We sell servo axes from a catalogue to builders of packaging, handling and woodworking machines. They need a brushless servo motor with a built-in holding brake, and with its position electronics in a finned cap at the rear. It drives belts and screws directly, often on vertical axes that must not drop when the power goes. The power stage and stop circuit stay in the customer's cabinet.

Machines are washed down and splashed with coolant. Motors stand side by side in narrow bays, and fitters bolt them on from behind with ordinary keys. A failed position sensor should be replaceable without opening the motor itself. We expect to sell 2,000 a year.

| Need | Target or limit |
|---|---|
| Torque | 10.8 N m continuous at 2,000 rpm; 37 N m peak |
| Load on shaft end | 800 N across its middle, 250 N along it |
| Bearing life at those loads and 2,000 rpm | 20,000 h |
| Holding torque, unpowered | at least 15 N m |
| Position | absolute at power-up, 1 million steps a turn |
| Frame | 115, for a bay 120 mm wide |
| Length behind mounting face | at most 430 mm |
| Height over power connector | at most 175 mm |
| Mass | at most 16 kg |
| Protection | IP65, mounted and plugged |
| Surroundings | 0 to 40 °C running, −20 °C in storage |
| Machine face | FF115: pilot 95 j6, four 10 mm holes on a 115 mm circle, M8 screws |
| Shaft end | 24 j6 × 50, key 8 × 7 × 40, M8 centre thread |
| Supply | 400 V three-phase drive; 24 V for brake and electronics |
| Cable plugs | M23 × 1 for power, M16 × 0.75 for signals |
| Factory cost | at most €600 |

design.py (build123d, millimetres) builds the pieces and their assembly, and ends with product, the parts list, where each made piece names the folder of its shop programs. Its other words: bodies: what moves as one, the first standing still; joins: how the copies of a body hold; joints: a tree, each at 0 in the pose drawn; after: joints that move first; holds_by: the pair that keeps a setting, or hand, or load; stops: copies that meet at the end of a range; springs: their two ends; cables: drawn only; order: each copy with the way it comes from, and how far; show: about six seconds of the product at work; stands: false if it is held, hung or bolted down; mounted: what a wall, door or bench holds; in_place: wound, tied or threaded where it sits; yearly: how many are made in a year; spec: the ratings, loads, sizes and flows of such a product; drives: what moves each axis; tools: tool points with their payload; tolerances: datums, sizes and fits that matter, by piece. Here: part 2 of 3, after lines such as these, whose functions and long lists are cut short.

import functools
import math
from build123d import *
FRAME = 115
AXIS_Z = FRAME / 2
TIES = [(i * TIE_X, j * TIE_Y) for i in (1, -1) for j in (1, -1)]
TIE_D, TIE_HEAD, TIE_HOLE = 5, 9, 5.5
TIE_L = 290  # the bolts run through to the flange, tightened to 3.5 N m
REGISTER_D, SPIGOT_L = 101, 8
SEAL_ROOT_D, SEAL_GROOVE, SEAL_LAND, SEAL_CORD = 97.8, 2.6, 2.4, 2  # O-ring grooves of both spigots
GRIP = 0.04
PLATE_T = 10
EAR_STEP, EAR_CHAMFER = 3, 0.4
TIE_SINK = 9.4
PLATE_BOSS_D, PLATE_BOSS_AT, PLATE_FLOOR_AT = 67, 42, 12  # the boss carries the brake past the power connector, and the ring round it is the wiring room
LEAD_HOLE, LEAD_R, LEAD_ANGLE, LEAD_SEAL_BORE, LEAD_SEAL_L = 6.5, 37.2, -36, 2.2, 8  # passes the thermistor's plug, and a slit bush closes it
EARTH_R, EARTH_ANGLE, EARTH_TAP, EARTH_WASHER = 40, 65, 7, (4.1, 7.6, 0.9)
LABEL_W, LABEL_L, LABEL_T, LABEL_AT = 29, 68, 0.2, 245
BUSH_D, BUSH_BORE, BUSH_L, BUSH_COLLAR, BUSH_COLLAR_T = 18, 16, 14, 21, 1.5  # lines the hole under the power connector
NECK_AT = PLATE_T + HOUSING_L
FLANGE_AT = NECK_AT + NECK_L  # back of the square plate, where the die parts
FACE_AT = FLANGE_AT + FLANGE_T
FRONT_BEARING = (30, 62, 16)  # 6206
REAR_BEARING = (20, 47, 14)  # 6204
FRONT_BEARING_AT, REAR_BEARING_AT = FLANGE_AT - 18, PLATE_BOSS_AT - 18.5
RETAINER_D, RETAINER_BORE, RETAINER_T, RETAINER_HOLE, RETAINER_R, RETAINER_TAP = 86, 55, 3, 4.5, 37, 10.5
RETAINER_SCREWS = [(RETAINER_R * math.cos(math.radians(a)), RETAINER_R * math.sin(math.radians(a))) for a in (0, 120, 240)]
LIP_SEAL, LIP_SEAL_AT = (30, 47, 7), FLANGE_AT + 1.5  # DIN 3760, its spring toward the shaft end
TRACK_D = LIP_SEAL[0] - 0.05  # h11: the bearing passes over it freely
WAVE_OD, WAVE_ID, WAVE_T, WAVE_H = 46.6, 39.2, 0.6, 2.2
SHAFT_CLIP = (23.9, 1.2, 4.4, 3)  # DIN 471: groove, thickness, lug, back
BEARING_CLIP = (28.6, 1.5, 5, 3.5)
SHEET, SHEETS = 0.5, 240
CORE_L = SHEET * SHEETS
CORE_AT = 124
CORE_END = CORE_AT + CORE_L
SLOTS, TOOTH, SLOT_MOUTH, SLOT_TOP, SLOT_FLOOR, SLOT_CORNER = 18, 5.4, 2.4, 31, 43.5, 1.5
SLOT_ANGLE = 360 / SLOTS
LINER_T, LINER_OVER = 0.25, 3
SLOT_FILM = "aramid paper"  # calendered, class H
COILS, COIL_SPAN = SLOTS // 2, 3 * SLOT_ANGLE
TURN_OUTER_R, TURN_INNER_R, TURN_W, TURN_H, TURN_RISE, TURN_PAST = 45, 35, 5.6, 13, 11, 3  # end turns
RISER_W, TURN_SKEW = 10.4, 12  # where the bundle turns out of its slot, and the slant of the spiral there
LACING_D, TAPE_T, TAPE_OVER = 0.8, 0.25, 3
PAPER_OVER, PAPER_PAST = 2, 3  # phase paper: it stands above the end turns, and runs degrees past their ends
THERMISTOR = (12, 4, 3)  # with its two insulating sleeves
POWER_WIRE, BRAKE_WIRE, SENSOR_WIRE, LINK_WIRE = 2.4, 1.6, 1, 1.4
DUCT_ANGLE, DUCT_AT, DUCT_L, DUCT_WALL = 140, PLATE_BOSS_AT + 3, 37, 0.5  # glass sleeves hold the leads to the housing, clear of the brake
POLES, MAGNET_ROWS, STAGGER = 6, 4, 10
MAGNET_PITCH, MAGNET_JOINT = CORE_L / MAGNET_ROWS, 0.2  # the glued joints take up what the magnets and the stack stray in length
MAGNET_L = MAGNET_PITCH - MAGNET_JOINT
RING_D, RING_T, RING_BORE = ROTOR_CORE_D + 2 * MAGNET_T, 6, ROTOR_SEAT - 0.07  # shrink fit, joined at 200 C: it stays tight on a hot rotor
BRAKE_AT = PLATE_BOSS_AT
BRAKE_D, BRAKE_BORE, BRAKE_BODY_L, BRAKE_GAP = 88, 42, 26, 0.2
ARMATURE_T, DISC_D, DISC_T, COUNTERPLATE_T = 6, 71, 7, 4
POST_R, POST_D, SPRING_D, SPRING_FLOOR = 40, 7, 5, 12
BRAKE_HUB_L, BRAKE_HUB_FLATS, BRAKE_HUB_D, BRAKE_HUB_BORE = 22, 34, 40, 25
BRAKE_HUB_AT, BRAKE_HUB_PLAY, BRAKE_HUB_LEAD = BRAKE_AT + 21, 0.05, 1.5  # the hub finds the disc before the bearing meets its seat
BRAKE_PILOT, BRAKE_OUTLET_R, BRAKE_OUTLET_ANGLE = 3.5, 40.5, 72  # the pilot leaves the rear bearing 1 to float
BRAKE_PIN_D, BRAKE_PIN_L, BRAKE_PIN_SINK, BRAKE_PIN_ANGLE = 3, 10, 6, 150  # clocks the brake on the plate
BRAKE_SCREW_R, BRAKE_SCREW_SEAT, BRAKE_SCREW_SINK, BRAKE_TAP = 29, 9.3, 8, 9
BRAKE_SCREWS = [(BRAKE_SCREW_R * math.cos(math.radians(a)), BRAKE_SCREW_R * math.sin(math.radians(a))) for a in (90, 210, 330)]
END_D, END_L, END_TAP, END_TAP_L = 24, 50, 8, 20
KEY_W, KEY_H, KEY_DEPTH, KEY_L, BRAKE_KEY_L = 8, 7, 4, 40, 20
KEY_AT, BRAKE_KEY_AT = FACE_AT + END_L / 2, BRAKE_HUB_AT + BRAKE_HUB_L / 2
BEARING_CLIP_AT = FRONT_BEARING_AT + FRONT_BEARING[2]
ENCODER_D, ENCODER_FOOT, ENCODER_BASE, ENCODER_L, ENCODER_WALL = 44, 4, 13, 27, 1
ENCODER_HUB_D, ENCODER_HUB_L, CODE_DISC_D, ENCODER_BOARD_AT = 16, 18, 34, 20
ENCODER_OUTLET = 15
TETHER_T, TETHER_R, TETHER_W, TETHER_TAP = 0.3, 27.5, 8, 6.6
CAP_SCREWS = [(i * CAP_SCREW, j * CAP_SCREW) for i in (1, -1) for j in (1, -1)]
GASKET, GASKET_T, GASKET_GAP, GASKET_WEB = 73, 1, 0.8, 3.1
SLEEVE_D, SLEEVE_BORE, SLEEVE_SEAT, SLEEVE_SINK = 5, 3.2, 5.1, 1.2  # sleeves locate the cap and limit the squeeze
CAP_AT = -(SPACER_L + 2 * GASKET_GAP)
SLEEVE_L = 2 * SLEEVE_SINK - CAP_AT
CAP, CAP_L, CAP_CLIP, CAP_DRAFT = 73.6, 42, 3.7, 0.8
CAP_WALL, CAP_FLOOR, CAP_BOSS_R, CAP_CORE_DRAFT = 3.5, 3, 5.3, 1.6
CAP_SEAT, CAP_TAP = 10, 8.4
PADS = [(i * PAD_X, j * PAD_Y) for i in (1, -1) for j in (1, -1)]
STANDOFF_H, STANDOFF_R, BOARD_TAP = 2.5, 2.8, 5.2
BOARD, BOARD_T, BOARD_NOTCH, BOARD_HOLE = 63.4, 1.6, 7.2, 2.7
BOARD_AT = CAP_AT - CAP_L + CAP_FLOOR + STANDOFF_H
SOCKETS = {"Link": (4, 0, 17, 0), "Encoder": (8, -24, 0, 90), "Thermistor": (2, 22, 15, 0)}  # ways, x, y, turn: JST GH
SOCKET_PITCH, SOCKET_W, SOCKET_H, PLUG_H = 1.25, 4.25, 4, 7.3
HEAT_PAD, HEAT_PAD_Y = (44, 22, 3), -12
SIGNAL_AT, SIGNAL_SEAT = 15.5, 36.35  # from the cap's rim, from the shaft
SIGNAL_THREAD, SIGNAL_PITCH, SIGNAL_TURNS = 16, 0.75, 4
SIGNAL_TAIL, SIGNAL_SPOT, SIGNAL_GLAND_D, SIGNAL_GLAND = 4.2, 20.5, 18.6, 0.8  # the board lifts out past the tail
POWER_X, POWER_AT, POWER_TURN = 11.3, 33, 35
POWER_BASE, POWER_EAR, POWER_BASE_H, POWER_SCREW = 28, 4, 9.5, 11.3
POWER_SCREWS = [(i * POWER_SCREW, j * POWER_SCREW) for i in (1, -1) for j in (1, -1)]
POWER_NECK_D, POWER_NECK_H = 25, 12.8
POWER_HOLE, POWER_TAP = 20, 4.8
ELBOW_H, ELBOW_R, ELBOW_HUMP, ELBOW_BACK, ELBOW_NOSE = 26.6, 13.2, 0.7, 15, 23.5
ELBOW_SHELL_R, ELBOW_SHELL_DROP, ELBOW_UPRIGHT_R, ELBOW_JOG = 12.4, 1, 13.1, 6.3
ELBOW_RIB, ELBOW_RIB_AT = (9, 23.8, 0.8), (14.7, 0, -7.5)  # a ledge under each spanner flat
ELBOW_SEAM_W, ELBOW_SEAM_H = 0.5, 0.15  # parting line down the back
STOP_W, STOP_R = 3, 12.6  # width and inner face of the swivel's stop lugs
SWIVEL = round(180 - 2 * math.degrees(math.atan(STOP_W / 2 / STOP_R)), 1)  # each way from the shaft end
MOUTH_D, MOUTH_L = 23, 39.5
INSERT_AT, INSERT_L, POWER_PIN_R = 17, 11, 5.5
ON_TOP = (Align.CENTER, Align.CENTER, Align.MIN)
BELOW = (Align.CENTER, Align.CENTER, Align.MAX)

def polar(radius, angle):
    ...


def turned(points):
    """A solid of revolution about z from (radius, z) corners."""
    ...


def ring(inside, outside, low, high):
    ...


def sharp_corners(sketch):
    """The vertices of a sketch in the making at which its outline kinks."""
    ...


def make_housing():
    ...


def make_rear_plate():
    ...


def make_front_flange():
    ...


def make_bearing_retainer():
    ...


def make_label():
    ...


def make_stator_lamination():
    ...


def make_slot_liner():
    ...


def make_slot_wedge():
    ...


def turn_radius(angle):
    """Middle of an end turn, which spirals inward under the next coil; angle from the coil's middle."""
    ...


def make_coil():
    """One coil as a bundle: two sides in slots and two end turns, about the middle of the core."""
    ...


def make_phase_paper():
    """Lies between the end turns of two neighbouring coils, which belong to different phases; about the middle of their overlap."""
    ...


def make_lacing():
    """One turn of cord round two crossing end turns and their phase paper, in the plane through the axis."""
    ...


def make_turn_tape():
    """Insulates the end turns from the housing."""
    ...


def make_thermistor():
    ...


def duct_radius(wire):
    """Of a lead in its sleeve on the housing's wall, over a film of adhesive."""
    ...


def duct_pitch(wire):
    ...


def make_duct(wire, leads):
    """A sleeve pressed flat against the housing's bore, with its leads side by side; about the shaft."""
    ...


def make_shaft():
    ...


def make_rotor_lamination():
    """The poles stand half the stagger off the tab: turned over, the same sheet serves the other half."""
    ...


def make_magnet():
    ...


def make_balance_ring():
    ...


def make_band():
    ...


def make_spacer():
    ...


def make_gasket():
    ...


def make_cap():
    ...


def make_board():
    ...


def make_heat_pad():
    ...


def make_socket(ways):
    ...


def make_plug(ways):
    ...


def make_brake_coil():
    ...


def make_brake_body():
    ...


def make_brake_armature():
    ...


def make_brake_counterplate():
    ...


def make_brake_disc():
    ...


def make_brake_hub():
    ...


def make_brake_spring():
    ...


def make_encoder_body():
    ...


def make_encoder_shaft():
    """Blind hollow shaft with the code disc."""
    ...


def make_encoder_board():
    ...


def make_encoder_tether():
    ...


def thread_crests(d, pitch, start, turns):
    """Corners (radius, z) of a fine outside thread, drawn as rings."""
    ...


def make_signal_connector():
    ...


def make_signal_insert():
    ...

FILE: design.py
def make_power_base():
    with BuildPart() as base:
        with BuildSketch():
            RectangleRounded(POWER_BASE, POWER_BASE, 2.4)
        extrude(amount=POWER_EAR)
        extrude(base.faces().sort_by(Axis.Z)[-1], POWER_BASE_H - POWER_EAR, taper=8)
        with Locations(*[(x, y, POWER_EAR) for x, y in POWER_SCREWS]):
            Cone(3.3, 7.4, POWER_BASE_H - POWER_EAR, align=ON_TOP, mode=Mode.SUBTRACT)
            Hole(1.6)
        Cylinder(POWER_NECK_D / 2, POWER_NECK_H, align=ON_TOP)
        Cylinder(POWER_HOLE / 2 + 1.2 + GRIP / 2, POWER_NECK_H + 3, align=ON_TOP)  # swivel
        with Locations((0, STOP_R, POWER_EAR)):
            Box(STOP_W, POWER_BASE - 2 * STOP_R, POWER_NECK_H - POWER_EAR - 0.3, align=ON_TOP)  # fixed stop lug
        Hole(POWER_HOLE / 2)
        add(ring(POWER_HOLE + 1.6, POWER_HOLE + 5.6, 0, 1.2), mode=Mode.SUBTRACT)  # O-ring groove
    return base.part


def make_power_elbow():
    """About the crossing of its two axes; the mouth looks along x. Barrel and back shell meet in a mitre."""
    r, foot = MOUTH_D / 2, POWER_NECK_H - ELBOW_H
    mitre = Plane((0, 0, 0), z_dir=(1, 0, 1))
    with BuildSketch(Plane.XY.offset(foot)) as plan:  # the back is rounded about the upright
        with BuildLine():
            arc = ThreePointArc((-3, ELBOW_R + 1), (-ELBOW_BACK, 0), (-3, -ELBOW_R - 1))
            Polyline(arc @ 0, (ELBOW_NOSE, ELBOW_R + 1), (ELBOW_NOSE, -ELBOW_R - 1), arc @ 1)
        make_face()
    with BuildPart() as barrel:
        with BuildSketch(Plane.YZ.offset(ELBOW_NOSE)):
            Circle(ELBOW_R)
        with BuildSketch(Plane.YZ.offset(-ELBOW_BACK - 1)), Locations((0, ELBOW_HUMP)):
            Circle(ELBOW_R + ELBOW_HUMP)
        loft(ruled=True)
        split(bisect_by=mitre.offset(0.15), keep=Keep.TOP)
    with BuildPart() as shell:
        with Locations(Plane.YZ * Pos(Y=-ELBOW_SHELL_DROP)):
            Cylinder(ELBOW_SHELL_R, 2 * ELBOW_BACK + 2)
        with Locations((0, 0, foot)):
            Cylinder(ELBOW_UPRIGHT_R, ELBOW_JOG - foot, align=ON_TOP)
        split(bisect_by=mitre.offset(-0.15), keep=Keep.BOTTOM)
    with BuildPart() as elbow:
        add([barrel.part, shell.part])
        with Locations(Plane.YZ * Pos(Y=-ELBOW_SHELL_DROP)):
            Cylinder(ELBOW_SHELL_R - 0.5, 2 * ELBOW_BACK + 2)
        extrude(plan.sketch, 3 * ELBOW_R, dir=(0, 0, 1), mode=Mode.INTERSECT)
        with Locations((0.75 * ELBOW_NOSE, ELBOW_R + 0.2, 0), (0.75 * ELBOW_NOSE, -ELBOW_R - 0.2, 0)):
            Box(ELBOW_NOSE / 2 + 1, 3, 1.2 * ELBOW_R, mode=Mode.SUBTRACT)  # spanner flats
        with Locations(ELBOW_RIB_AT):
            Box(*ELBOW_RIB)
        with Locations((-ELBOW_BACK, 0, foot + 1)):
            Box(2 * ELBOW_SEAM_H, ELBOW_SEAM_W, 2 * ELBOW_SHELL_R - 2, align=ON_TOP)
        with Locations((-STOP_R, 0, foot + 2)):
            Box(2.2, STOP_W, 5, align=(Align.MAX, Align.CENTER, Align.MAX))  # stop lug of the swivel
        with Locations(Plane.YZ):
            add(turned([(ELBOW_R - 0.8, ELBOW_NOSE), (ELBOW_R + 1, ELBOW_NOSE), (ELBOW_R + 1, ELBOW_NOSE - 1.8)]), mode=Mode.SUBTRACT)
            add(turned([(0, ELBOW_NOSE), (r - 1.2, ELBOW_NOSE), (r - 1.2, ELBOW_NOSE + 2), (r - 0.6, ELBOW_NOSE + 2), *thread_crests(MOUTH_D, 1, ELBOW_NOSE + 2, 7),
                        (r - 0.3, ELBOW_NOSE + 9.3), (r - 0.3, MOUTH_L - 0.6), (r - 0.9, MOUTH_L), (0, MOUTH_L)]))
            Cylinder(POWER_HOLE / 2 - 0.6, MOUTH_L, align=ON_TOP, mode=Mode.SUBTRACT)
        Cylinder(POWER_HOLE / 2, -foot, align=BELOW, mode=Mode.SUBTRACT)
        Sphere(POWER_HOLE / 2 + 0.5, mode=Mode.SUBTRACT)
        with Locations((0, 0, foot)):
            Cylinder(POWER_HOLE / 2 + 1.2, 3, align=ON_TOP, mode=Mode.SUBTRACT)
    return elbow.part


def make_power_insert():
    with BuildPart() as insert:
        Cylinder(POWER_HOLE / 2 - 0.6 + GRIP / 2, INSERT_L, align=ON_TOP)
        with PolarLocations(POWER_PIN_R, 6):
            Cylinder(1, MOUTH_L - INSERT_AT - 2, align=ON_TOP)
    return insert.part


# ---------------------------------------------------------------- Standard parts


def make_cap_screw(d, length):
    """ISO 4762."""
    head, key = {3: (5.5, 2.5), 4: (7, 3)}[d]
    with BuildPart() as screw:
        add(turned([(0, -length), (0.38 * d, -length), (d / 2, 0.12 * d - length), (d / 2, 0), (head / 2, 0), (head / 2, 0.9 * d), (0.45 * head, d), (0, d)]))
        with BuildSketch(Plane.XY.offset(d)):
            RegularPolygon(key / 2, 6, major_radius=False)
        extrude(amount=-0.55 * d, mode=Mode.SUBTRACT)
    return screw.part


def make_pan_screw(d, length):
    """ISO 7045."""
    head, high = {2.5: (5, 2.1), 3: (5.6, 2.4)}[d]
    with BuildPart() as screw:
        add(turned([(0, -length), (0.38 * d, -length), (d / 2, 0.12 * d - length), (d / 2, 0), (head / 2, 0), (head / 2, 0.45 * high), (0.43 * head, 0.78 * high), (0.28 * head, high), (0, high)]))
        with Locations((0, 0, high)):
            Box(d, 0.22 * d, 0.6 * high, align=BELOW, mode=Mode.SUBTRACT)
            Box(0.22 * d, d, 0.6 * high, align=BELOW, mode=Mode.SUBTRACT)
    return screw.part


def make_tie_bolt():
    """Countersunk head to ISO 14581, six-lobe socket T25."""
    r, rim = TIE_D / 2, (TIE_SINK - TIE_HEAD) / 2
    with BuildPart() as bolt:
        add(turned([(0, -TIE_L), (r - 0.5, -TIE_L), (r, 0.5 - TIE_L), (r, r - TIE_SINK / 2), (TIE_HEAD / 2, -rim), (TIE_HEAD / 2, 0), (0, 0)]))
        with BuildSketch() as socket:
            Circle(2.25)
            with PolarLocations(2.5, 6, 30):
                Circle(0.9, mode=Mode.SUBTRACT)
            fillet(sharp_corners(socket), 0.25)
        extrude(amount=-1.8, mode=Mode.SUBTRACT)
    return bolt.part


def make_brake_pin():
    """Slotted spring pin, ISO 8752."""
    with BuildPart() as pin:
        Cylinder(BRAKE_PIN_D / 2, BRAKE_PIN_L, align=ON_TOP)
        chamfer(pin.edges().filter_by(GeomType.CIRCLE), 0.6, 0.3)
        Hole(0.3 * BRAKE_PIN_D)
        Box(0.36, BRAKE_PIN_D, BRAKE_PIN_L, align=(Align.CENTER, Align.MAX, Align.MIN), mode=Mode.SUBTRACT)
    return pin.part


def make_inner_ring(bearing):
    return ring(bearing[0], bearing[0] + 0.32 * (bearing[1] - bearing[0]), 0, bearing[2])


def make_outer_ring(bearing):
    """With its balls and shields."""
    with BuildPart() as outer:
        add(ring(bearing[0] + 0.34 * (bearing[1] - bearing[0]), bearing[1], 0, bearing[2]))
        chamfer(outer.edges().filter_by(GeomType.CIRCLE).group_by(SortBy.RADIUS)[-1], 0.3)
    return outer.part


def make_o_ring(middle, cord):
    with BuildPart() as o_ring:
        Torus(middle / 2, cord / 2)
    return o_ring.part


def make_lip_seal():
    """Its back on z = 0; the lip and the spring face the wet side."""
    r, h, w = TRACK_D / 2, (LIP_SEAL[1] - TRACK_D) / 2, LIP_SEAL[2]
    case = [(0.93, 0), (1, 0.1), (1, 0.9), (0.93, 1), (0.76, 1), (0.72, 0.95), (0.72, 0.28)]
    lip = [(0.3, 0.28), (0.25, 0.42), (0.3, 0.56), (0.3, 0.76), (0.36, 0.8), (0.36, 0.88), (0.3, 0.95), (0.23, 0.95), (0, 0.72), (0.205, 0.28), (0.22, 0)]
    with BuildPart() as seal:
        add(turned([(r + a * h, b * w) for a, b in case] + [(r + a * w, b * w) for a, b in lip]))
        with Locations((0, 0, 0.66 * w)):
            Torus(r + 0.34 * w, 0.07 * w)  # garter spring
    return seal.part


def make_key(length):
    with BuildPart() as key:
        with BuildSketch():
            SlotOverall(length, KEY_W)
        extrude(amount=KEY_H)
        chamfer(key.edges().group_by(Axis.Z)[0] + key.edges().group_by(Axis.Z)[-1], 0.3)
    return key.part


def make_circlip(groove, thickness, lug, back):
    """DIN 471."""
    inner, hole, wide, gap = groove / 2, 2, 4, 4.2
    across = (gap + wide) / 2
    down = math.sqrt((inner + lug - hole) ** 2 - across**2)
    with BuildPart() as clip:
        with BuildSketch() as flat:
            with Locations((0, 0.2 * back)):
                Circle(inner + 0.8 * back)
            with Locations((-across, -0.6 * inner), (across, -0.6 * inner)):
                Rectangle(wide, inner + lug, align=(Align.CENTER, Align.MAX))
            Circle(inner + lug, mode=Mode.INTERSECT)
            Circle(inner, mode=Mode.SUBTRACT)
            Rectangle(gap, inner + 2 * lug, align=(Align.CENTER, Align.MAX), mode=Mode.SUBTRACT)
            fillet(flat.vertices(), 0.15 * back)
            with Locations((-across, -down), (across, -down)):
                Circle(hole / 2, mode=Mode.SUBTRACT)
        extrude(amount=thickness)
    return clip.part


def make_wave_washer():
    wave = (WAVE_H - WAVE_T) / 2
    rims = [Edge.make_spline([(*polar(d / 2, a), wave + wave * math.cos(math.radians(3 * a))) for a in range(0, 360, 10)], periodic=True) for d in (WAVE_ID, WAVE_OD)]
    with BuildPart() as washer:
        extrude(Face.make_surface_from_curves(*rims), amount=WAVE_T, dir=(0, 0, 1))
    return washer.part


LUG_PALM, LUG_T, LUG_END, LUG_TUBE, LUG_BARREL = 8, 1.6, 14, 4.2, 7


def make_earth_terminal():
    with BuildPart() as lug:
        with BuildSketch():
            Circle(LUG_PALM / 2)
            with Locations((LUG_PALM / 4, 0)):
                Rectangle(LUG_PALM / 2 + 0.2, LUG_PALM)
            Circle(4.3 / 2, mode=Mode.SUBTRACT)
        extrude(amount=LUG_T)
        with BuildSketch(Plane.YZ.offset(LUG_PALM / 2)), Locations((0, LUG_T / 2)):
            RectangleRounded(LUG_PALM, LUG_T, 0.2 * LUG_T)
        with BuildSketch(Plane.YZ.offset(LUG_END - LUG_BARREL)), Locations((0, LUG_TUBE / 2)):
            RectangleRounded(LUG_TUBE, LUG_TUBE, LUG_TUBE / 2 - 0.02)
        loft()
        with Locations(Plane.YZ.offset(LUG_END - LUG_BARREL) * Pos(0, LUG_TUBE / 2)):
            Cylinder(LUG_TUBE / 2, LUG_BARREL, align=ON_TOP)
            Cylinder(1.3, LUG_BARREL, align=ON_TOP, mode=Mode.SUBTRACT)
    return lug.part


def make_earth_washer():
    """DIN 127 B, pressed flat."""
    return ring(*EARTH_WASHER[:2], 0, EARTH_WASHER[2])


def make_sleeve():
    return ring(SLEEVE_BORE, SLEEVE_D, 0, SLEEVE_L)


def make_lead_seal():
    return ring(LEAD_SEAL_BORE, LEAD_HOLE, 0, LEAD_SEAL_L)


def make_lead_bush():
    """Hangs by its collar from z = 0."""
    with BuildPart() as bush:
        add(ring(BUSH_BORE, BUSH_D, -BUSH_L, 0))
        add(ring(BUSH_BORE, BUSH_COLLAR - 0.2, -BUSH_COLLAR_T, 0))
        fillet(bush.edges().group_by(Axis.Z)[0], 0.45)
    return bush.part


# ---------------------------------------------------------------- Places


def along(station):
    """z toward the shaft end."""
    return Location(Plane((0, station, AXIS_Z), x_dir=(-1, 0, 0), z_dir=(0, 1, 0)))


def back(station):
    """z toward the cap."""
    return along(station) * Rot(Y=180)


def keyway(middle, floor):
    return Location((0, middle, AXIS_Z + floor), (0, 0, 90))


def socket_place(name):
    ways, x, y, turn = SOCKETS[name]
    return along(BOARD_AT + BOARD_T) * Location((x, y, 0), turn)


COIL_ANGLES = [DUCT_ANGLE + COIL_SPAN / 2 + (k - 1) * 2 * SLOT_ANGLE for k in range(COILS)]  # the second coil starts in line with the sleeve
TURN_BACK = CORE_AT - TURN_RISE - TURN_H  # rear face of the end turns
SENSED = (4, 5, 6)  # a coil of each phase
POWER = Pos(POWER_X, POWER_AT, FRAME)
ELBOW = POWER * Pos(Z=ELBOW_H) * Rot(Z=90 + POWER_TURN)
SIGNAL = Pos(0, CAP_AT - SIGNAL_AT, AXIS_Z + SIGNAL_SEAT)
EARTH = along(PLATE_FLOOR_AT) * Location((*polar(EARTH_R, EARTH_ANGLE), 0), EARTH_ANGLE - 90)
ARMATURE_AT = BRAKE_AT + BRAKE_BODY_L + BRAKE_GAP

if __name__ == "__main__":
    stator_lamination, rotor_lamination, magnet = make_stator_lamination(), make_rotor_lamination(), make_magnet()
    slot_liner, slot_wedge, coil, lacing = make_slot_liner(), make_slot_wedge(), make_coil(), make_lacing()
    turn_tape, phase_paper, thermistor = make_turn_tape(), make_phase_paper(), make_thermistor()
    balance_ring, brake_spring = make_balance_ring(), make_brake_spring()
    gasket, sleeve, tie_bolt = make_gasket(), make_sleeve(), make_tie_bolt()
    spigot_seal = make_o_ring((REGISTER_D + SEAL_ROOT_D) / 2, SEAL_CORD)
    cap_screw, brake_screw, tether_screw = make_cap_screw(3, 35), make_cap_screw(4, 40), make_cap_screw(3, 6)
    power_screw, board_screw, retainer_screw = make_pan_screw(3, 8), make_pan_screw(2.5, 6), make_cap_screw(4, 12)
    half, groove = SHEETS // 2, SEAL_LAND + SEAL_GROOVE / 2
    assembly = Compound(children=[
        along(PLATE_T) * make_housing(),  # Housing-1
        along(0) * make_rear_plate(),  # Rear plate-1
        along(FLANGE_AT) * make_front_flange(),  # Front flange-1
        *[back(EAR_STEP) * Pos(x, y) * tie_bolt for x, y in TIES],  # Tie bolt
        *[along(at) * spigot_seal for at in (PLATE_T + groove, NECK_AT - groove)],  # Spigot O-ring
        Pos(0, LABEL_AT, FRAME) * make_label(),  # Label-1
        *[along(CORE_AT + k * SHEET) * stator_lamination for k in range(SHEETS)],  # Stator lamination
        *[along(CORE_AT - LINER_OVER) * Rot(Z=k * SLOT_ANGLE) * slot_liner for k in range(SLOTS)],  # Slot liner
        *[along(CORE_AT - LINER_OVER) * Rot(Z=k * SLOT_ANGLE) * slot_wedge for k in range(SLOTS)],  # Slot wedge
        *[along(CORE_AT + CORE_L / 2) * Rot(Z=a) * coil for a in COIL_ANGLES],  # Coil
        *[along(at) * Rot(Z=a + SLOT_ANGLE) * phase_paper for at in (TURN_BACK - PAPER_OVER, CORE_END + TURN_RISE) for a in COIL_ANGLES],  # Phase paper
        *[along(at) * Rot(Z=a + SLOT_ANGLE) * lacing for at in (TURN_BACK - PAPER_OVER, CORE_END + TURN_RISE) for a in COIL_ANGLES],  # Lacing
        *[along(TURN_BACK) * Rot(Z=COIL_ANGLES[k]) * Pos(X=turn_radius(0)) * Rot(Z=TURN_SKEW) * Rot(Y=180) * thermistor for k in SENSED],  # Thermistor
        *[along(at - TAPE_OVER) * turn_tape for at in (TURN_BACK, CORE_END + TURN_RISE)],  # End turn tape
        along(DUCT_AT) * Rot(Z=DUCT_ANGLE) * make_duct(POWER_WIRE, 3),  # Phase lead sleeve-1
        along(DUCT_AT) * Rot(Z=LEAD_ANGLE) * make_duct(SENSOR_WIRE, 2),  # Thermistor sleeve-1
        along(0) * make_shaft(),  # Shaft-1
        *[along(CORE_AT + k * SHEET) * rotor_lamination for k in range(half)],  # Rotor lamination
        *[back(CORE_AT + (k + 1) * SHEET) * rotor_lamination for k in range(half, SHEETS)],  # Rotor lamination
        *[along(CORE_AT + row * MAGNET_PITCH + MAGNET_JOINT / 2) * Rot(Z=(k + 0.5) * 360 / POLES + (STAGGER if row < MAGNET_ROWS / 2 else -STAGGER) / 2) * magnet for row in range(MAGNET_ROWS) for k in range(POLES)],  # Magnet
        *[along(at) * balance_ring for at in (CORE_AT - RING_T, CORE_END)],  # Balance ring
        along(CORE_AT) * make_band(),  # Magnet band-1
        keyway(KEY_AT, END_D / 2 - KEY_DEPTH) * make_key(KEY_L),  # Shaft key-1
        keyway(BRAKE_KEY_AT, BRAKE_HUB_BORE / 2 - KEY_DEPTH) * make_key(BRAKE_KEY_L),  # Brake key-1
        along(FRONT_BEARING_AT) * make_inner_ring(FRONT_BEARING),  # Front bearing inner ring-1
        along(FRONT_BEARING_AT) * make_outer_ring(FRONT_BEARING),  # Front bearing outer ring-1
        along(REAR_BEARING_AT) * make_inner_ring(REAR_BEARING),  # Rear bearing inner ring-1
        along(REAR_BEARING_AT) * make_outer_ring(REAR_BEARING),  # Rear bearing outer ring-1
        along(FRONT_BEARING_AT - RETAINER_T) * make_bearing_retainer(),  # Bearing retainer-1
        *[along(FRONT_BEARING_AT - RETAINER_T) * Pos(x, y) * Rot(X=180) * retainer_screw for x, y in RETAINER_SCREWS],  # Retainer screw
        along(BEARING_CLIP_AT) * make_circlip(*BEARING_CLIP),  # Bearing circlip-1
        along(BRAKE_HUB_AT - SHAFT_CLIP[1]) * make_circlip(*SHAFT_CLIP),  # Shaft circlip-1
        along(REAR_BEARING_AT - WAVE_H) * make_wave_washer(),  # Wave washer-1
        along(LIP_SEAL_AT) * make_lip_seal(),  # Shaft seal-1
        along(BRAKE_AT) * make_brake_body(),  # Brake body-1
        along(BRAKE_AT) * make_brake_coil(),  # Brake coil-1
        *[along(BRAKE_AT + SPRING_FLOOR) * Pos(*polar(POST_R, 30 + 60 * k)) * brake_spring for k in range(6)],  # Brake spring
        along(ARMATURE_AT) * make_brake_armature(),  # Brake armature-1
        along(ARMATURE_AT + ARMATURE_T) * make_brake_disc(),  # Brake disc-1
        along(ARMATURE_AT + ARMATURE_T + DISC_T) * make_brake_counterplate(),  # Brake counterplate-1
        along(BRAKE_HUB_AT) * make_brake_hub(),  # Brake hub-1
        *[back(BRAKE_SCREW_SEAT) * Pos(x, y) * brake_screw for x, y in BRAKE_SCREWS],  # Brake screw
        along(BRAKE_AT - BRAKE_PIN_SINK) * Pos(*polar(BRAKE_SCREW_R, BRAKE_PIN_ANGLE)) * make_brake_pin(),  # Brake pin-1
        EARTH * make_earth_terminal(),  # Earth terminal-1
        EARTH * Pos(Z=LUG_T) * make_earth_washer(),  # Earth washer-1
        EARTH * Pos(Z=LUG_T + EARTH_WASHER[2]) * make_cap_screw(4, 8),  # Earth screw-1
        along(0) * Pos(*polar(LEAD_R, LEAD_ANGLE)) * make_lead_seal(),  # Lead seal-1
        back(0) * make_encoder_body(),  # Encoder body-1
        back(0) * make_encoder_board(),  # Encoder board-1
        back(0) * make_encoder_shaft(),  # Encoder shaft-1
        back(0) * make_encoder_tether(),  # Encoder tether-1
        back(-ENCODER_HUB_L) * make_cap_screw(4, 12),  # Encoder screw-1
        *[back(-TETHER_T) * Pos(x, 0) * tether_screw for x in (TETHER_R, -TETHER_R)],  # Tether screw
        *[along(-SLEEVE_L + SLEEVE_SINK) * Pos(x, y) * sleeve for x, y in CAP_SCREWS],  # Sleeve
        *[along(at - (GASKET_GAP + GASKET_T) / 2) * gasket for at in (0, CAP_AT + GASKET_GAP)],  # Gasket
        along(CAP_AT + GASKET_GAP) * make_spacer(),  # Spacer-1
        back(CAP_AT) * make_cap(),  # Cap-1
        *[back(CAP_AT - CAP_SEAT) * Pos(x, y) * cap_screw for x, y in CAP_SCREWS],  # Cap screw
        along(BOARD_AT - (STANDOFF_H + HEAT_PAD[2]) / 2) * Pos(Y=HEAT_PAD_Y) * make_heat_pad(),  # Thermal pad-1
        along(BOARD_AT) * make_board(),  # Interface board-1
        *[along(BOARD_AT + BOARD_T) * Pos(x, y) * board_screw for x, y in PADS],  # Board screw
        socket_place("Link") * make_socket(SOCKETS["Link"][0]),  # Link socket-1
        socket_place("Link") * make_plug(SOCKETS["Link"][0]),  # Link plug-1
        socket_place("Encoder") * make_socket(SOCKETS["Encoder"][0]),  # Encoder socket-1
        socket_place("Encoder") * make_plug(SOCKETS["Encoder"][0]),  # Encoder plug-1
        socket_place("Thermistor") * make_socket(SOCKETS["Thermistor"][0]),  # Thermistor socket-1
        socket_place("Thermistor") * make_plug(SOCKETS["Thermistor"][0]),  # Thermistor plug-1
        SIGNAL * make_signal_connector(),  # Signal connector-1
        SIGNAL * make_signal_insert(),  # Signal insert-1
        SIGNAL * Pos(Z=-SIGNAL_GLAND / 2) * make_o_ring(SIGNAL_THREAD + 1, 1),  # Signal O-ring-1
        POWER * make_lead_bush(),  # Lead bush-1
        POWER * make_power_base(),  # Power connector base-1
        POWER * Pos(Z=0.6) * make_o_ring(POWER_HOLE + 3.5, 1.5),  # Power O-ring-1
        *[POWER * Pos(x, y, POWER_EAR) * power_screw for x, y in POWER_SCREWS],  # Power connector screw
        ELBOW * make_power_elbow(),  # Power connector elbow-1
        ELBOW * Location(Plane.YZ.offset(INSERT_AT)) * make_power_insert(),  # Power insert-1
    ])


# Supply rails, all from the drive in the cabinet, which also holds the power stage and the stop circuit:
#   U, V, W and earth: 400 V pulses, 5.2 A at stall, 15.5 A peak; M23 contacts of 30 A, leads of 1.5 mm2, to the first coil of each phase and to the rear plate
#   brake: 24 V, 0.75 A, switched by the drive's brake output; two M23 contacts, leads of 0.5 mm2, to the brake coil
#   link: 24 V, 0.15 A at most, and one data pair; M16 connector, four cores, J1 of the interface board, with its resettable fuse
#   encoder: 8 V, 60 mA from the board; sine, cosine and data pairs, encoder harness of eight cores in one sheath, J2
#   thermistors: three in series, 3.3 V through 4k7 from the board; two cores through the rear plate, J3; beads and cores have reinforced insulation against the winding
#   the six power leads lie in loops in the wiring room, with slack to swivel the elbow and to lift the connector for its contacts


def spot(radius, angle, station):
    x, y = polar(radius, angle)
    return [-x, station, AXIS_Z + y]


def heading(angle, out=0.0, around=0.0, on=0.0):
    """A direction at that angle round the shaft: outward, round it and along it."""
    (x, y), (u, v) = polar(out, angle), polar(around, angle + 90)
    return [-x - u, on, y + v]


def cable(d, colour, *points):
    """Each point is a place, a direction and, if that isn't the frame, its body."""
    return {"d": d, "finish": colour + " plastic", "through": [[body[0] if body else "frame", list(at), list(way)] for at, way, *body in points]}


UP, DOWN, FORWARD, REARWARD = [0, 0, 1], [0, 0, -1], [0, 1, 0], [0, -1, 0]
BEND = 7.6  # radius in the power leads
LOOP_IN, LOOP_PITCH, LOOP_BACK, LOOP_ANGLE = 36.5, 3.8, 12.6, 176  # the phase leads' loops: outward on this radius, side by side, and back along the wall


def lying(radius, angle, station, out=0.0, around=0.0, on=0.0):
    return spot(radius, angle, station), heading(angle, out, around, on)


def arc(length, radius):
    """The angle that a length takes on that radius."""
    return math.degrees(length / radius)


def hairpin(first, second, angle, way):
    """A lead that runs round the shaft on one (radius, station) turns back at that angle on to another."""
    (r, s), (q, t) = first, second
    tip = angle + way * arc(math.dist(first, second) / 2, (r + q) / 2)
    return [lying(r, angle, s, around=way), lying((r + q) / 2, tip, (s + t) / 2, q - r, 0, t - s), lying(q, angle, t, around=-way)]


def from_contact(k, radius, way):
    """From the tail of contact k round the elbow, down the bush and on to that radius round the shaft: the points, and the angle and station reached."""
    y, z = polar(POWER_PIN_R, 60 * k)
    at = lambda *p: (ELBOW * Pos(*p)).position
    inward, foot = at(-1, 0, 0) - at(0, 0, 0), at(-z, y, -ELBOW_H)
    angle = math.degrees(math.acos(-(foot.X + way * BEND) / (radius + BEND)))
    return [(at(INSERT_AT, y, z), inward, "elbow"), (at(BEND - z + 1, y, z), inward, "elbow"), (at(-z, y, z - BEND - 1), DOWN, "elbow"),
            ((foot.X, foot.Y, spot(radius + BEND, angle, 0)[2]), DOWN), lying(radius, angle, foot.Y, around=way)], angle, foot.Y


def phase_lead(k, coil, colour):
    """Through its loop and the sleeve; past the brake the three fan out to their coils."""
    side, r, start = coil - 1, duct_radius(POWER_WIRE), COIL_ANGLES[coil] - COIL_SPAN / 2
    points, _, _ = from_contact(k, LOOP_IN + 1, 1)
    out, lane = BRAKE_AT - 6 + side * LOOP_PITCH, DUCT_ANGLE + side * arc(duct_pitch(POWER_WIRE), r)
    home, coil_r, fan = out - LOOP_BACK, turn_radius(-COIL_SPAN / 2), TURN_BACK - BEND
    points += [lying(LOOP_IN, LOOP_ANGLE - 12, out, around=1), *hairpin((LOOP_IN, out), (r - 0.5, home), LOOP_ANGLE, 1),
               lying(r - 0.5, lane + arc(BEND, r), home, around=-1), lying(r - 0.5, lane, home + BEND, on=1), lying(r, lane, DUCT_AT - 1, on=1), lying(r, lane, fan - BEND, on=1)]
    if side:
        points += [lying(r - 0.5, lane + side * arc(BEND, r), fan, around=side), lying(coil_r + 1, start - side * arc(BEND, coil_r), fan, -0.1, side)]
    return cable(POWER_WIRE, colour, *points, lying(coil_r, start, TURN_BACK, on=1))

def earth_lead(k):
    points, _, station = from_contact(k, LOOP_IN + 1, -1)
    mouth, lug = (EARTH * Pos(LUG_END, 0, LUG_TUBE / 2)).position, (EARTH_R + 2.5, PLATE_FLOOR_AT + LUG_TUBE / 2)
    return cable(POWER_WIRE, "yellow-green", *points, lying(LOOP_IN - 1, 55, station, around=-1), *hairpin((LOOP_IN - 1, station), lug, 15, -1), (mouth, heading(EARTH_ANGLE, 0, 1)))


def brake_lead(k, side, colour):
    points, _, station = from_contact(k, LOOP_IN + 1, -1)
    lane, home, bend = BRAKE_OUTLET_ANGLE - side * arc(BRAKE_WIRE, BRAKE_OUTLET_R), (BRAKE_OUTLET_R + 2, station - 9), 3.2 * BRAKE_WIRE
    return cable(BRAKE_WIRE, colour, *points, lying(LOOP_IN - 1, 65, station, around=-1), *hairpin((LOOP_IN - 1, station), home, 25, -1),
                 lying(home[0], lane - arc(bend, home[0]), home[1], around=1), lying(home[0] - 0.5, lane, home[1] + bend, -0.15, 0, 1), lying(BRAKE_OUTLET_R, lane, BRAKE_AT, on=1))


def coil_link(first, second, enters):
    """From the end of one coil to the start (-1) or the end (1) of another, over the rear end turns."""
    a, b = COIL_ANGLES[first] + COIL_SPAN / 2, COIL_ANGLES[second] + enters * COIL_SPAN / 2
    r, s = turn_radius(COIL_SPAN / 2), turn_radius(enters * COIL_SPAN / 2)
    a, b = (a + 1.5, b - 1.5) if enters > 0 else (a, b)
    slope = (s - r) / math.radians(b - a) / r
    over = [lying(r + (s - r) * t, a + (b - a) * t, TURN_BACK - 5, slope, 1) for t in (arc(5, r) / (b - a), 0.5, 1 - arc(5, s) / (b - a))]
    return cable(LINK_WIRE, "white", (spot(r, a, TURN_BACK), REARWARD), *over, (spot(s, b, TURN_BACK), FORWARD))


def plug_top(name):
    return (socket_place(name) * Pos(Z=PLUG_H)).position


BRIDGE_AT, SENSOR_BEND = TURN_BACK - 8, 3.5  # the thermistors' cores pass behind the coil links


def from_bead(k, side):
    """Out of one end of the bead on coil k, and round to run over the end turns."""
    r = turn_radius(0)
    angle = COIL_ANGLES[k] + side * arc(1, r)
    return [(r, angle, TURN_BACK - THERMISTOR[2]), (r, angle + side * arc(TURN_BACK - THERMISTOR[2] - BRIDGE_AT, r), BRIDGE_AT)]


def thermistor_link(k):
    (first, up), (last, down) = from_bead(k, 1), from_bead(k + 1, -1)
    return cable(SENSOR_WIRE, "white", lying(*first, on=-1), lying(*up, around=1), lying(*down, around=1), lying(*last, on=1))


def thermistor_lead(side):
    """From the first (-1) or the last (1) bead: through the sleeve and the rear plate, and round the encoder, so that the cap can be laid aside."""
    r, off, bead = duct_radius(SENSOR_WIRE), side * duct_pitch(SENSOR_WIRE) / 2, turn_radius(0)
    start, lane, hole = COIL_ANGLES[SENSED[1 + side]] + side * arc(1, bead), LEAD_ANGLE + 360 + arc(off, r), LEAD_ANGLE + arc(0.9 * off, LEAD_R)
    over = [lying(bead, start, TURN_BACK - THERMISTOR[2], on=-1), lying(bead + 2.5, start - side * arc(SENSOR_BEND + 1, bead), BRIDGE_AT - 0.5, 0.5, -side),
            lying(r - 0.5, lane + side * arc(SENSOR_BEND + 0.5, r), BRIDGE_AT - 0.5, 0.05, -side), lying(r, lane, BRIDGE_AT - SENSOR_BEND - 1, on=-1)]
    turn = [lying(ENCODER_D / 2 + 6, LEAD_ANGLE - a, -10 - a / 20 - 1.3 * off, 0, -1, -0.1) for a in range(40, 290, 46)]
    return cable(SENSOR_WIRE, "white", *over, lying(r, lane, DUCT_AT - 1, on=-1), lying(LEAD_R, hole, PLATE_FLOOR_AT + 1, on=-1), lying(LEAD_R, hole, -1, on=-1), *turn,
                 (plug_top("Thermistor") + (off, 0, 0), REARWARD))


def link_lead(k, colour):
    aside = Vector((1.5 - k) * SOCKET_PITCH, 0, 0)
    return cable(1, colour, ((SIGNAL * Pos(Z=-SIGNAL_TAIL)).position + aside, DOWN), (plug_top("Link") + aside, REARWARD))


ENCODER_LOOP = [(17.5, -31, 0.3), (19, -90, 0), (17, -180, -0.1), (13, -270, 0), (20, -360, 0.25), (25, -450, 0.05), (25, -518, 0)]  # radius, angle, flare: a service loop
LOOP_AT = (plug_top("Encoder").Y - ENCODER_L) / 2
cables = [
    phase_lead(1, 0, "brown"), phase_lead(2, 1, "black"), phase_lead(3, 2, "grey"),
    earth_lead(0), brake_lead(5, -1, "red"), brake_lead(4, 1, "blue"),
    *[coil_link(k, k + 3, -1) for k in range(COILS - 3)],  # three coils of a phase in series
    *[coil_link(k, k + 1, 1) for k in (COILS - 3, COILS - 2)],  # star point
    thermistor_lead(-1), *[thermistor_link(k) for k in SENSED[:-1]], thermistor_lead(1),
    cable(2.6, "grey", (spot(ENCODER_OUTLET, 0, -ENCODER_BOARD_AT - BOARD_T), REARWARD), (spot(ENCODER_OUTLET, 0, -ENCODER_L), REARWARD),
          *[(spot(r, a, LOOP_AT), heading(a, out, -1)) for r, a, out in ENCODER_LOOP], (plug_top("Encoder"), REARWARD)),
    *[link_lead(k, colour) for k, colour in enumerate(("red", "black", "yellow", "green"))],
]


def copies(name, count):
    return [f"{name}-{k + 1}" for k in range(count)]


def made(folder, material, finish):
    return {"folder": folder, "material": material, "finish": finish}


def bought(name, material, finish, grams, **more):
    return {"bought": name, "material": material, "finish": finish, "grams": grams, **more}


def put(names, way, travel, **more):
    return {"put": [names] if isinstance(names, str) else names, "from": way, "travel": travel, **more}


def thread(male, d, pitch, start, end):
    return {"male": male, "d": d, "pitch": pitch, "from": list(start), "to": list(end)}


BRAKE = "spring-applied holding brake 18 N m, 24 V, 18 W, 88 x 48, for a square hub of 34"
FRONT_BEARING_NAME = "deep groove ball bearing 6206-2Z C3, 30 x 62 x 16, 20.3 kN"
ENCODER = "optical sine-cosine encoder, 1024 cycles, absolute, 7 to 12 V, blind hollow shaft 10, 44 x 27, with tether"
POWER_CONNECTOR = "M23 angled receptacle on a 28 mm flange, sealed friction swivel, 6 pins, 630 V, 30 A"
SIGNAL_CONNECTOR = "M16 circular panel connector, 7 pins, 60 V, 5 A, IP67"
stator_sheets, rotor_sheets = copies("Stator lamination", SHEETS), copies("Rotor lamination", SHEETS)
liners, wedges, coils, lacings = copies("Slot liner", SLOTS), copies("Slot wedge", SLOTS), copies("Coil", COILS), copies("Lacing", 2 * COILS)
papers, thermistors, ducts = copies("Phase paper", 2 * COILS), copies("Thermistor", len(SENSED)), ["Phase lead sleeve-1", "Thermistor sleeve-1"]
magnets, brake_springs = copies("Magnet", POLES * MAGNET_ROWS), copies("Brake spring", 6)
brake = ["Brake body-1", "Brake coil-1", "Brake armature-1", "Brake disc-1", "Brake counterplate-1", *brake_springs]
encoder = ["Encoder body-1", "Encoder board-1", "Encoder shaft-1", "Encoder tether-1"]
swivel, tapes = ["Power connector elbow-1", "Power connector base-1"], copies("End turn tape", 2)
SHEETS_A_ROW = SHEETS // MAGNET_ROWS
SWIVEL_RANGE = [-SWIVEL - POWER_TURN, SWIVEL - POWER_TURN]
SPIGOT_LANDS = (SEAL_LAND / 2, (SEAL_LAND + SEAL_GROOVE + SPIGOT_L) / 2)  # on each side of the O-ring

product = {
    "name": "Brushless servo motor, 115 frame, with brake and finned electronics cap",
    "yearly": 2000,
    "pieces": {
        "Housing": made("housing", "aluminium 6061-T6", "#3a3a40 paint"),  # the shrink fit asks up to 194 MPa of it in cold storage
        "Rear plate": made("rear_plate", "aluminium 6061-T6", "aluminium"),
        "Front flange": made("front_flange", "aluminium A356", "#3a3a40 paint"),
        "Label": made("label", "PET", "white plastic"),
        "Stator lamination": made("stator_lamination", "electrical steel M400-50A", "grey steel"),
        "Slot liner": made("slot_liner", SLOT_FILM, "#efe6c8 plastic"),
        "Slot wedge": made("slot_wedge", SLOT_FILM, "#efe6c8 plastic"),
        "Bearing retainer": made("bearing_retainer", "mild steel S235", "zinc steel"),
        "Shaft": made("shaft", "steel C45", "bright steel"),
        "Rotor lamination": made("rotor_lamination", "electrical steel M400-50A", "grey steel"),
        "Balance ring": made("balance_ring", "stainless steel 303", "stainless steel"),
        "Spacer": made("spacer", "PBT-GF30", "#058a3c plastic"),
        "Gasket": made("gasket", "silicone", "#9fcfae plastic"),
        "Cap": {**made("cap", "aluminium A380", "#1f1e23 paint"),
                "threads": [thread(False, SIGNAL_THREAD, SIGNAL_PITCH, (0, SIGNAL_SEAT - SIGNAL_GLAND, SIGNAL_AT), (0, CAP / 2 - CAP_WALL, SIGNAL_AT))]},
        "Thermal pad": made("thermal_pad", "silicone", "#8fa3b8 plastic"),  # ceramic-filled gap pad
        "Interface board": made("interface_board", "FR4", "green plastic"),
        "Coil": bought("enamelled copper winding wire 0.95, class H, 60 turns", "copper", "copper", 153),
        "End turn tape": bought("aramid insulating tape 19 x 0.25, class H", "aramid paper tape", "#efe6c8 plastic", 1.4),
        "Phase paper": bought("aramid insulating tape 15 x 0.25, class H", "aramid paper tape", "#efe6c8 plastic", 0.1),
        "Phase lead sleeve": bought("braided glass sleeving 6 x 0.5, class H, 4 kV", "glass fibre braid", "#efe6c8 plastic", 0.6),
        "Thermistor sleeve": bought("braided glass sleeving 2 x 0.5, class H, 4 kV", "glass fibre braid", "#efe6c8 plastic", 0.2),
        "Lacing": bought("polyester lacing cord 0.8", "polyester cord", "white plastic", 0.05),
        "Thermistor": bought("PTC thermistor 145 C, bead of a triplet to DIN 44082, double sleeved, with triple-insulated leads: reinforced insulation to IEC 61800-5-1, 4 kV", "ceramic", "blue plastic", 0.3),
        "Magnet": bought(f"sintered NdFeB segment magnet N38UH, 25 x 4.1 x {MAGNET_L:g}, ground within 0.05", "NdFeB", "nickel", 18.6),
        "Magnet band": bought("glass-fibre banding tape, epoxy-impregnated, 0.3", "glass fibre tape", "#c9b77a plastic", 13),
        "Tie bolt": bought(f"countersunk six-lobe tie bolt M5 x {TIE_L}, 10.9", "steel", "zinc steel", 45, threads=[thread(True, TIE_D, 0.8, (0, 0, 25 - TIE_L), (0, 0, -TIE_L))]),
        "Spigot O-ring": bought("O-ring 97 x 2, FKM", "rubber FKM", "black rubber", 1.8),
        "Shaft key": bought("parallel key DIN6885 A 8 x 7 x 40, steel C45", "steel C45", "bright steel", 16.8),
        "Brake key": bought("parallel key DIN6885 A 8 x 7 x 20, steel C45", "steel C45", "bright steel", 8),
        "Front bearing inner ring": bought(FRONT_BEARING_NAME, "bearing steel 100Cr6", "bright steel", 60),
        "Front bearing outer ring": bought(FRONT_BEARING_NAME, "bearing steel 100Cr6", "bright steel", 140),
        "Rear bearing inner ring": {"bought": "BEARING 6204"},
        "Rear bearing outer ring": {"bought": "BEARING 6204"},  # 2Z C3, greased for life
        "Retainer screw": {"bought": "ISO4762 M4x12"},
        "Bearing circlip": bought("shaft circlip DIN 471 30 x 1.5, groove 28.6 x 1.6", "spring steel", "blackened spring steel", 3.2),
        "Shaft circlip": bought("shaft circlip DIN 471 25 x 1.2, groove 23.9 x 1.3", "spring steel", "blackened spring steel", 1.8),
        "Wave washer": bought("wave spring washer for bearing 6204, 46.6 x 39.2 x 0.6, free height 3.94, 90 N at 2.2", "spring steel", "bright steel", 2.3, flexible=True),
        "Shaft seal": bought("rotary shaft seal 30 x 47 x 7, type A, FKM, with a stainless spring", "rubber FKM", "black rubber", 15.8),
        "Brake body": bought(BRAKE, "mild steel S235", "zinc steel", 710, threads=[thread(False, 4, 0.7, (x, y, 0), (x, y, BRAKE_TAP)) for x, y in BRAKE_SCREWS]),
        "Brake coil": bought(BRAKE, "copper", "copper", 170),
        "Brake spring": bought(BRAKE, "spring steel", "bright steel", 0.8),
        "Brake armature": bought(BRAKE, "mild steel S235", "grey steel", 214),
        "Brake disc": bought(BRAKE, "friction composite", "#3b342c plastic", 42),
        "Brake counterplate": bought(BRAKE, "mild steel S235", "zinc steel", 149),
        "Brake hub": bought("square hub 34 x 22 of the holding brake, bore 25 H7, keyway 8", "steel C45", "blackened steel", 96),
        "Brake screw": {"bought": "ISO4762 M4x40"},
        "Brake pin": bought("slotted spring pin ISO 8752 3 x 10, heavy duty, 6.32 kN", "spring steel", "oiled spring steel", 0.33, flexible=True),
        "Earth terminal": bought("bare ring terminal 1.5 to 2.5 mm2, M4", "copper, tinned", "tin", 1.2),
        "Earth washer": bought("spring lock washer M4, DIN 127 B, 4.1 x 7.6 x 0.9", "spring steel", "zinc steel", 0.2),
        "Earth screw": {"bought": "ISO4762 M4x8"},
        "Lead seal": bought("slit silicone lead bush for a 6.5 mm hole, bore 2.2, 8 long", "silicone", "red rubber", 0.3),
        "Lead bush": bought("silicone collar bush for an 18 mm hole, bore 16, 14 long", "silicone", "red rubber", 1),
        "Encoder body": bought(ENCODER, "aluminium", "aluminium", 55),
        "Encoder board": bought(ENCODER, "FR4", "green plastic", 6),
        "Encoder shaft": bought(ENCODER, "stainless steel", "stainless steel", 24),
        "Encoder tether": bought(ENCODER, "stainless spring steel 301", "stainless steel", 2.3),
        "Encoder screw": {"bought": "ISO4762 M4x12"},
        "Tether screw": {"bought": "ISO4762 M3x6"},
        "Sleeve": bought("stainless spacer sleeve 5 x 3.2 x 20", "stainless steel 304", "stainless steel", 1.8),
        "Cap screw": {"bought": "ISO4762 M3x35", "finish": "blackened steel"},
        "Board screw": {"bought": "ISO7045 M2.5x6"},
        **{f"{name} socket": bought(f"JST GH socket, {ways} ways, top entry, 50 V, 1 A", "PA6", "#f1ead8 plastic", 0.2) for name, (ways, *_) in SOCKETS.items()},
        **{f"{name} plug": bought(f"JST GH crimp plug, {ways} ways, keyed, 50 V, 1 A", "PBT", "white plastic", 0.2) for name, (ways, *_) in SOCKETS.items()},
        "Signal connector": bought(SIGNAL_CONNECTOR, "brass", "#9a8d7d nickel", 8.5, threads=[thread(True, SIGNAL_THREAD, SIGNAL_PITCH, (0, 0, 0), (0, 0, -SIGNAL_TAIL))]),
        "Signal insert": bought(SIGNAL_CONNECTOR, "PBT with gilded pins", "brass", 2),
        "Signal O-ring": bought("O-ring 16 x 1, FKM", "rubber FKM", "black rubber", 0.1),
        "Power connector base": bought(POWER_CONNECTOR, "zinc", "#8f8c84 nickel", 25),
        "Power O-ring": bought("O-ring 22 x 1.5, FKM", "rubber FKM", "black rubber", 0.2),
        "Power connector screw": {"bought": "ISO7045 M3x8"},
        "Power connector elbow": bought(POWER_CONNECTOR, "zinc", "#8f8c84 nickel", 86),
        "Power insert": bought(POWER_CONNECTOR, "PA6 with gilded pins", "black plastic", 9),
    },
    "bodies": {
        "frame": ["Housing-1"],
        "rotor": ["Shaft-1", *rotor_sheets, *magnets, *copies("Balance ring", 2), "Magnet band-1", "Shaft key-1", "Brake key-1", "Front bearing inner ring-1", "Rear bearing inner ring-1",
                  "Bearing circlip-1", "Shaft circlip-1", "Brake hub-1", "Brake disc-1", "Encoder shaft-1", "Encoder screw-1"],
        "armature": ["Brake armature-1"],
        "elbow": ["Power connector elbow-1", "Power insert-1"],
    },
    "joins": [  # all threads but the earth screw's get locking compound, which is listed only where the screw turns with the shaft
        *[[a, b, "glue"] for stack in (stator_sheets, rotor_sheets) for a, b in zip(stack, stack[1:])],  # bonding varnish
        *[[sheet, "Housing-1", "press"] for sheet in stator_sheets],  # shrunk in
        *[[sheet, "Shaft-1", "glue"] for sheet in rotor_sheets],
        *[[magnet, rotor_sheets[k // POLES * SHEETS_A_ROW + SHEETS_A_ROW // 2], "glue"] for k, magnet in enumerate(magnets)],  # to all the sheets under it
        *[[balance, "Shaft-1", "press"] for balance in copies("Balance ring", 2)],
        *[[balance, "Magnet band-1", "glue"] for balance in copies("Balance ring", 2)],
        *[[cord, coils[k % COILS], "tie"] for k, cord in enumerate(lacings)],
        *[[liner, stator_sheets[SHEETS // 2], "glue"] for liner in liners],  # impregnating resin, along the whole stack
        *[[coil, in_slot[round((a + side * COIL_SPAN / 2) / SLOT_ANGLE) % SLOTS], "glue"] for coil, a in zip(coils, COIL_ANGLES) for side in (1, -1) for in_slot in (liners, wedges)],
        *[[tape, coils[0], "tie"] for tape in tapes],  # wound round all nine coils
        *[[paper, coils[k % COILS], "glue"] for k, paper in enumerate(papers)],  # impregnating resin
        *[[bead, coils[k], "glue"] for bead, k in zip(thermistors, SENSED)],
        *[[duct, "Housing-1", "glue"] for duct in ducts],
        ["Thermal pad-1", "Interface board-1", "glue"],  # by its own tack
        ["Signal insert-1", "Signal connector-1", "press"],
        ["Power insert-1", "Power connector elbow-1", "press"],
        ["Encoder screw-1", "Shaft-1", "glue"],  # thread-locking compound
        ["Label-1", "Housing-1", "glue"],
        ["Shaft key-1", "Shaft-1", "press"],
        ["Brake key-1", "Shaft-1", "press"],
        ["Front bearing inner ring-1", "Shaft-1", "press"],
        ["Rear bearing inner ring-1", "Shaft-1", "press"],
        ["Shaft seal-1", "Front flange-1", "press"],
        *[[clip, "Shaft-1", "snap"] for clip in ("Bearing circlip-1", "Shaft circlip-1")],
        ["Brake pin-1", "Rear plate-1", "press"],
        ["Lead bush-1", "Housing-1", "press"],
        ["Lead seal-1", "Rear plate-1", "press"],
        *[[f"{name} socket-1", "Interface board-1", "solder"] for name in SOCKETS],
        *[[f"{name} plug-1", f"{name} socket-1", "press"] for name in SOCKETS],
    ],
    "joints": [
        {"name": "brake release", "type": "slide", "on": "frame", "moves": "armature", "at": [0, ARMATURE_AT, AXIS_Z], "axis": REARWARD, "range": [0, BRAKE_GAP]},
        {"name": "shaft", "type": "hinge", "on": "frame", "moves": "rotor", "at": [0, FACE_AT, AXIS_Z], "axis": FORWARD, "after": {"brake release": BRAKE_GAP}},
        {"name": "connector swivel", "type": "hinge", "on": "frame", "moves": "elbow", "at": [POWER_X, POWER_AT, FRAME + POWER_NECK_H], "axis": UP, "range": SWIVEL_RANGE, "holds_by": swivel},
    ],
    "stops": [
        {"joint": "brake release", "at": 0, "between": ["Brake armature-1", "Brake disc-1"]},
        {"joint": "brake release", "at": BRAKE_GAP, "between": ["Brake armature-1", "Brake body-1"]},
        *[{"joint": "connector swivel", "at": end, "between": swivel} for end in SWIVEL_RANGE],
    ],
    "springs": [{"copy": spring, "from": ["frame", spot(POST_R, 30 + 60 * k, BRAKE_AT + SPRING_FLOOR)], "to": ["armature", spot(POST_R, 30 + 60 * k, ARMATURE_AT)]} for k, spring in enumerate(brake_springs)],
    "drives": [{"joint": "shaft", "by": ["Coil-1", "Magnet-1"], "rated": 10.8, "peak": 37, "speed": 12000, "brake": True}],  # all coils on all magnets, 2.4 N m/A
    "tools": [{"on": "Shaft-1", "at": [0, KEY_AT, AXIS_Z], "payload_kg": 80}],  # no payload, but a belt's pull of 800 N across the shaft end
    "cables": cables,
    "order": [
        {"group": "stator", "steps": [
            {"put": stator_sheets[:1]}, *[put(sheet, FORWARD, 1) for sheet in stator_sheets[1:]],
            put(liners, FORWARD, 130),
            put(wedges, FORWARD, 130),  # the draw-in tool pulls wedges and coils in with one stroke, and the end turns are formed afterwards
            *[{"put": [coil], "in_place": "wound"} for coil in coils],
            put(papers[:COILS], REARWARD, 20),
            put(papers[COILS:], FORWARD, 20),
            put(thermistors, REARWARD, 10),
            {"put": lacings, "in_place": "tied"},
            {"put": tapes, "in_place": "wound"},
            put("Housing-1", REARWARD, 190),  # heated, after the winding is impregnated; a few degrees either way are taken up by the leads
            put(ducts, REARWARD, 80),  # over their leads; the phase leads then stand out of the connector's hole
        ]},
        {"group": "rotor core", "steps": [{"put": rotor_sheets[:1]}, *[put(sheet, FORWARD, 1) for sheet in rotor_sheets[1:]]]},  # stacked on a keyed mandrel, to length within half a sheet, and bonded
        {"group": "flange", "steps": [
            {"put": ["Front flange-1"]},
            put(["Front bearing outer ring-1", "Front bearing inner ring-1"], REARWARD, 35),
            put("Bearing retainer-1", REARWARD, 25),
            put(copies("Retainer screw", 3), REARWARD, 35),
            put("Spigot O-ring-2", REARWARD, 10),
        ]},
        {"group": "rear plate", "steps": [
            {"put": ["Rear plate-1"]},
            put("Spigot O-ring-1", FORWARD, 15),
            put("Earth terminal-1", FORWARD, 35),
            put("Earth washer-1", FORWARD, 35),
            put("Earth screw-1", FORWARD, 40),
            put("Wave washer-1", FORWARD, 25),
            put(["Rear bearing outer ring-1", "Rear bearing inner ring-1"], FORWARD, 25),
            put("Brake pin-1", FORWARD, 10),
            put(brake, FORWARD, 10),  # its pilot keeps the bearing in; its leads and the earth lead are laid round the boss
            put(copies("Brake screw", 3), REARWARD, 55),
        ]},
        {"group": "cap", "steps": [
            {"put": ["Interface board-1"]},
            put([f"{name} socket-1" for name in SOCKETS], FORWARD, 10),
            put("Thermal pad-1", REARWARD, 10),
            put("Cap-1", REARWARD, 50),
            put(copies("Board screw", 4), FORWARD, 50),
            put("Signal O-ring-1", UP, 10),
            put(["Signal connector-1", "Signal insert-1"], UP, 15),
            put([f"{name} plug-1" for name in SOCKETS], FORWARD, 10),  # those of encoder and thermistor go in on their loops, just before the cap goes on
        ]},
        {"put": ["Shaft-1"]},
        put("Balance ring-2", REARWARD, 270),  # heated, it drops on to the collar
        put("@rotor core", REARWARD, 265),
        put("Balance ring-1", REARWARD, 145),
        *[put(magnet, heading((k + 0.5) * 360 / POLES + (STAGGER if k < len(magnets) / 2 else -STAGGER) / 2, 1), 20) for k, magnet in enumerate(magnets)],
        {"put": ["Magnet band-1"], "in_place": "wound"},
        put("@flange", FORWARD, 100),  # pressed by the inner ring, through the seal's bore
        put("Bearing circlip-1", FORWARD, 65),
        put("Shaft seal-1", FORWARD, 65),  # greased, over a fitting sleeve
        put("Brake key-1", UP, 15),
        put("Brake hub-1", REARWARD, 105),
        put("Shaft circlip-1", REARWARD, 80),
        put("@stator", REARWARD, 300),
        put("@rear plate", REARWARD, 105),  # the thermistor's plug is led through first; the shaft is turned until hub and disc meet, and a sleeve presses the inner ring home
        put(copies("Tie bolt", 4), REARWARD, TIE_L + 10),
        put("Lead seal-1", REARWARD, 10),
        put("Lead bush-1", UP, 20),  # the brake and earth leads are drawn up from under it, the six contacts go into the insert, and the slack goes back in
        put("Power O-ring-1", UP, 10),
        put("Power connector base-1", UP, 15),
        put(copies("Power connector screw", 4), UP, 25),
        put(["Power connector elbow-1", "Power insert-1"], UP, 20),  # it comes on its base, and is swung aside for each screw
        put(encoder, REARWARD, 20),
        put("Encoder screw-1", REARWARD, 25),
        put(copies("Tether screw", 2), REARWARD, 35),
        put(copies("Sleeve", 4), REARWARD, 25),
        put("Gasket-1", REARWARD, 35),
        put("Spacer-1", REARWARD, 35),
        put("Gasket-2", REARWARD, 20),
        put("@cap", REARWARD, 20),
        put(copies("Cap screw", 4), REARWARD, 75),
        put("Shaft key-1", UP, 15),
        put("Label-1", UP, 10),
    ],
    "show": [
        {"move": {"brake release": BRAKE_GAP}, "seconds": 0.4},
        {"move": {"shaft": 180}, "seconds": 1},
        {"move": {"shaft": -180}, "seconds": 1.4},
        {"move": {"shaft": 1080}, "seconds": 2.8},
        {"move": {"brake release": 0}, "seconds": 0.4},
    ],
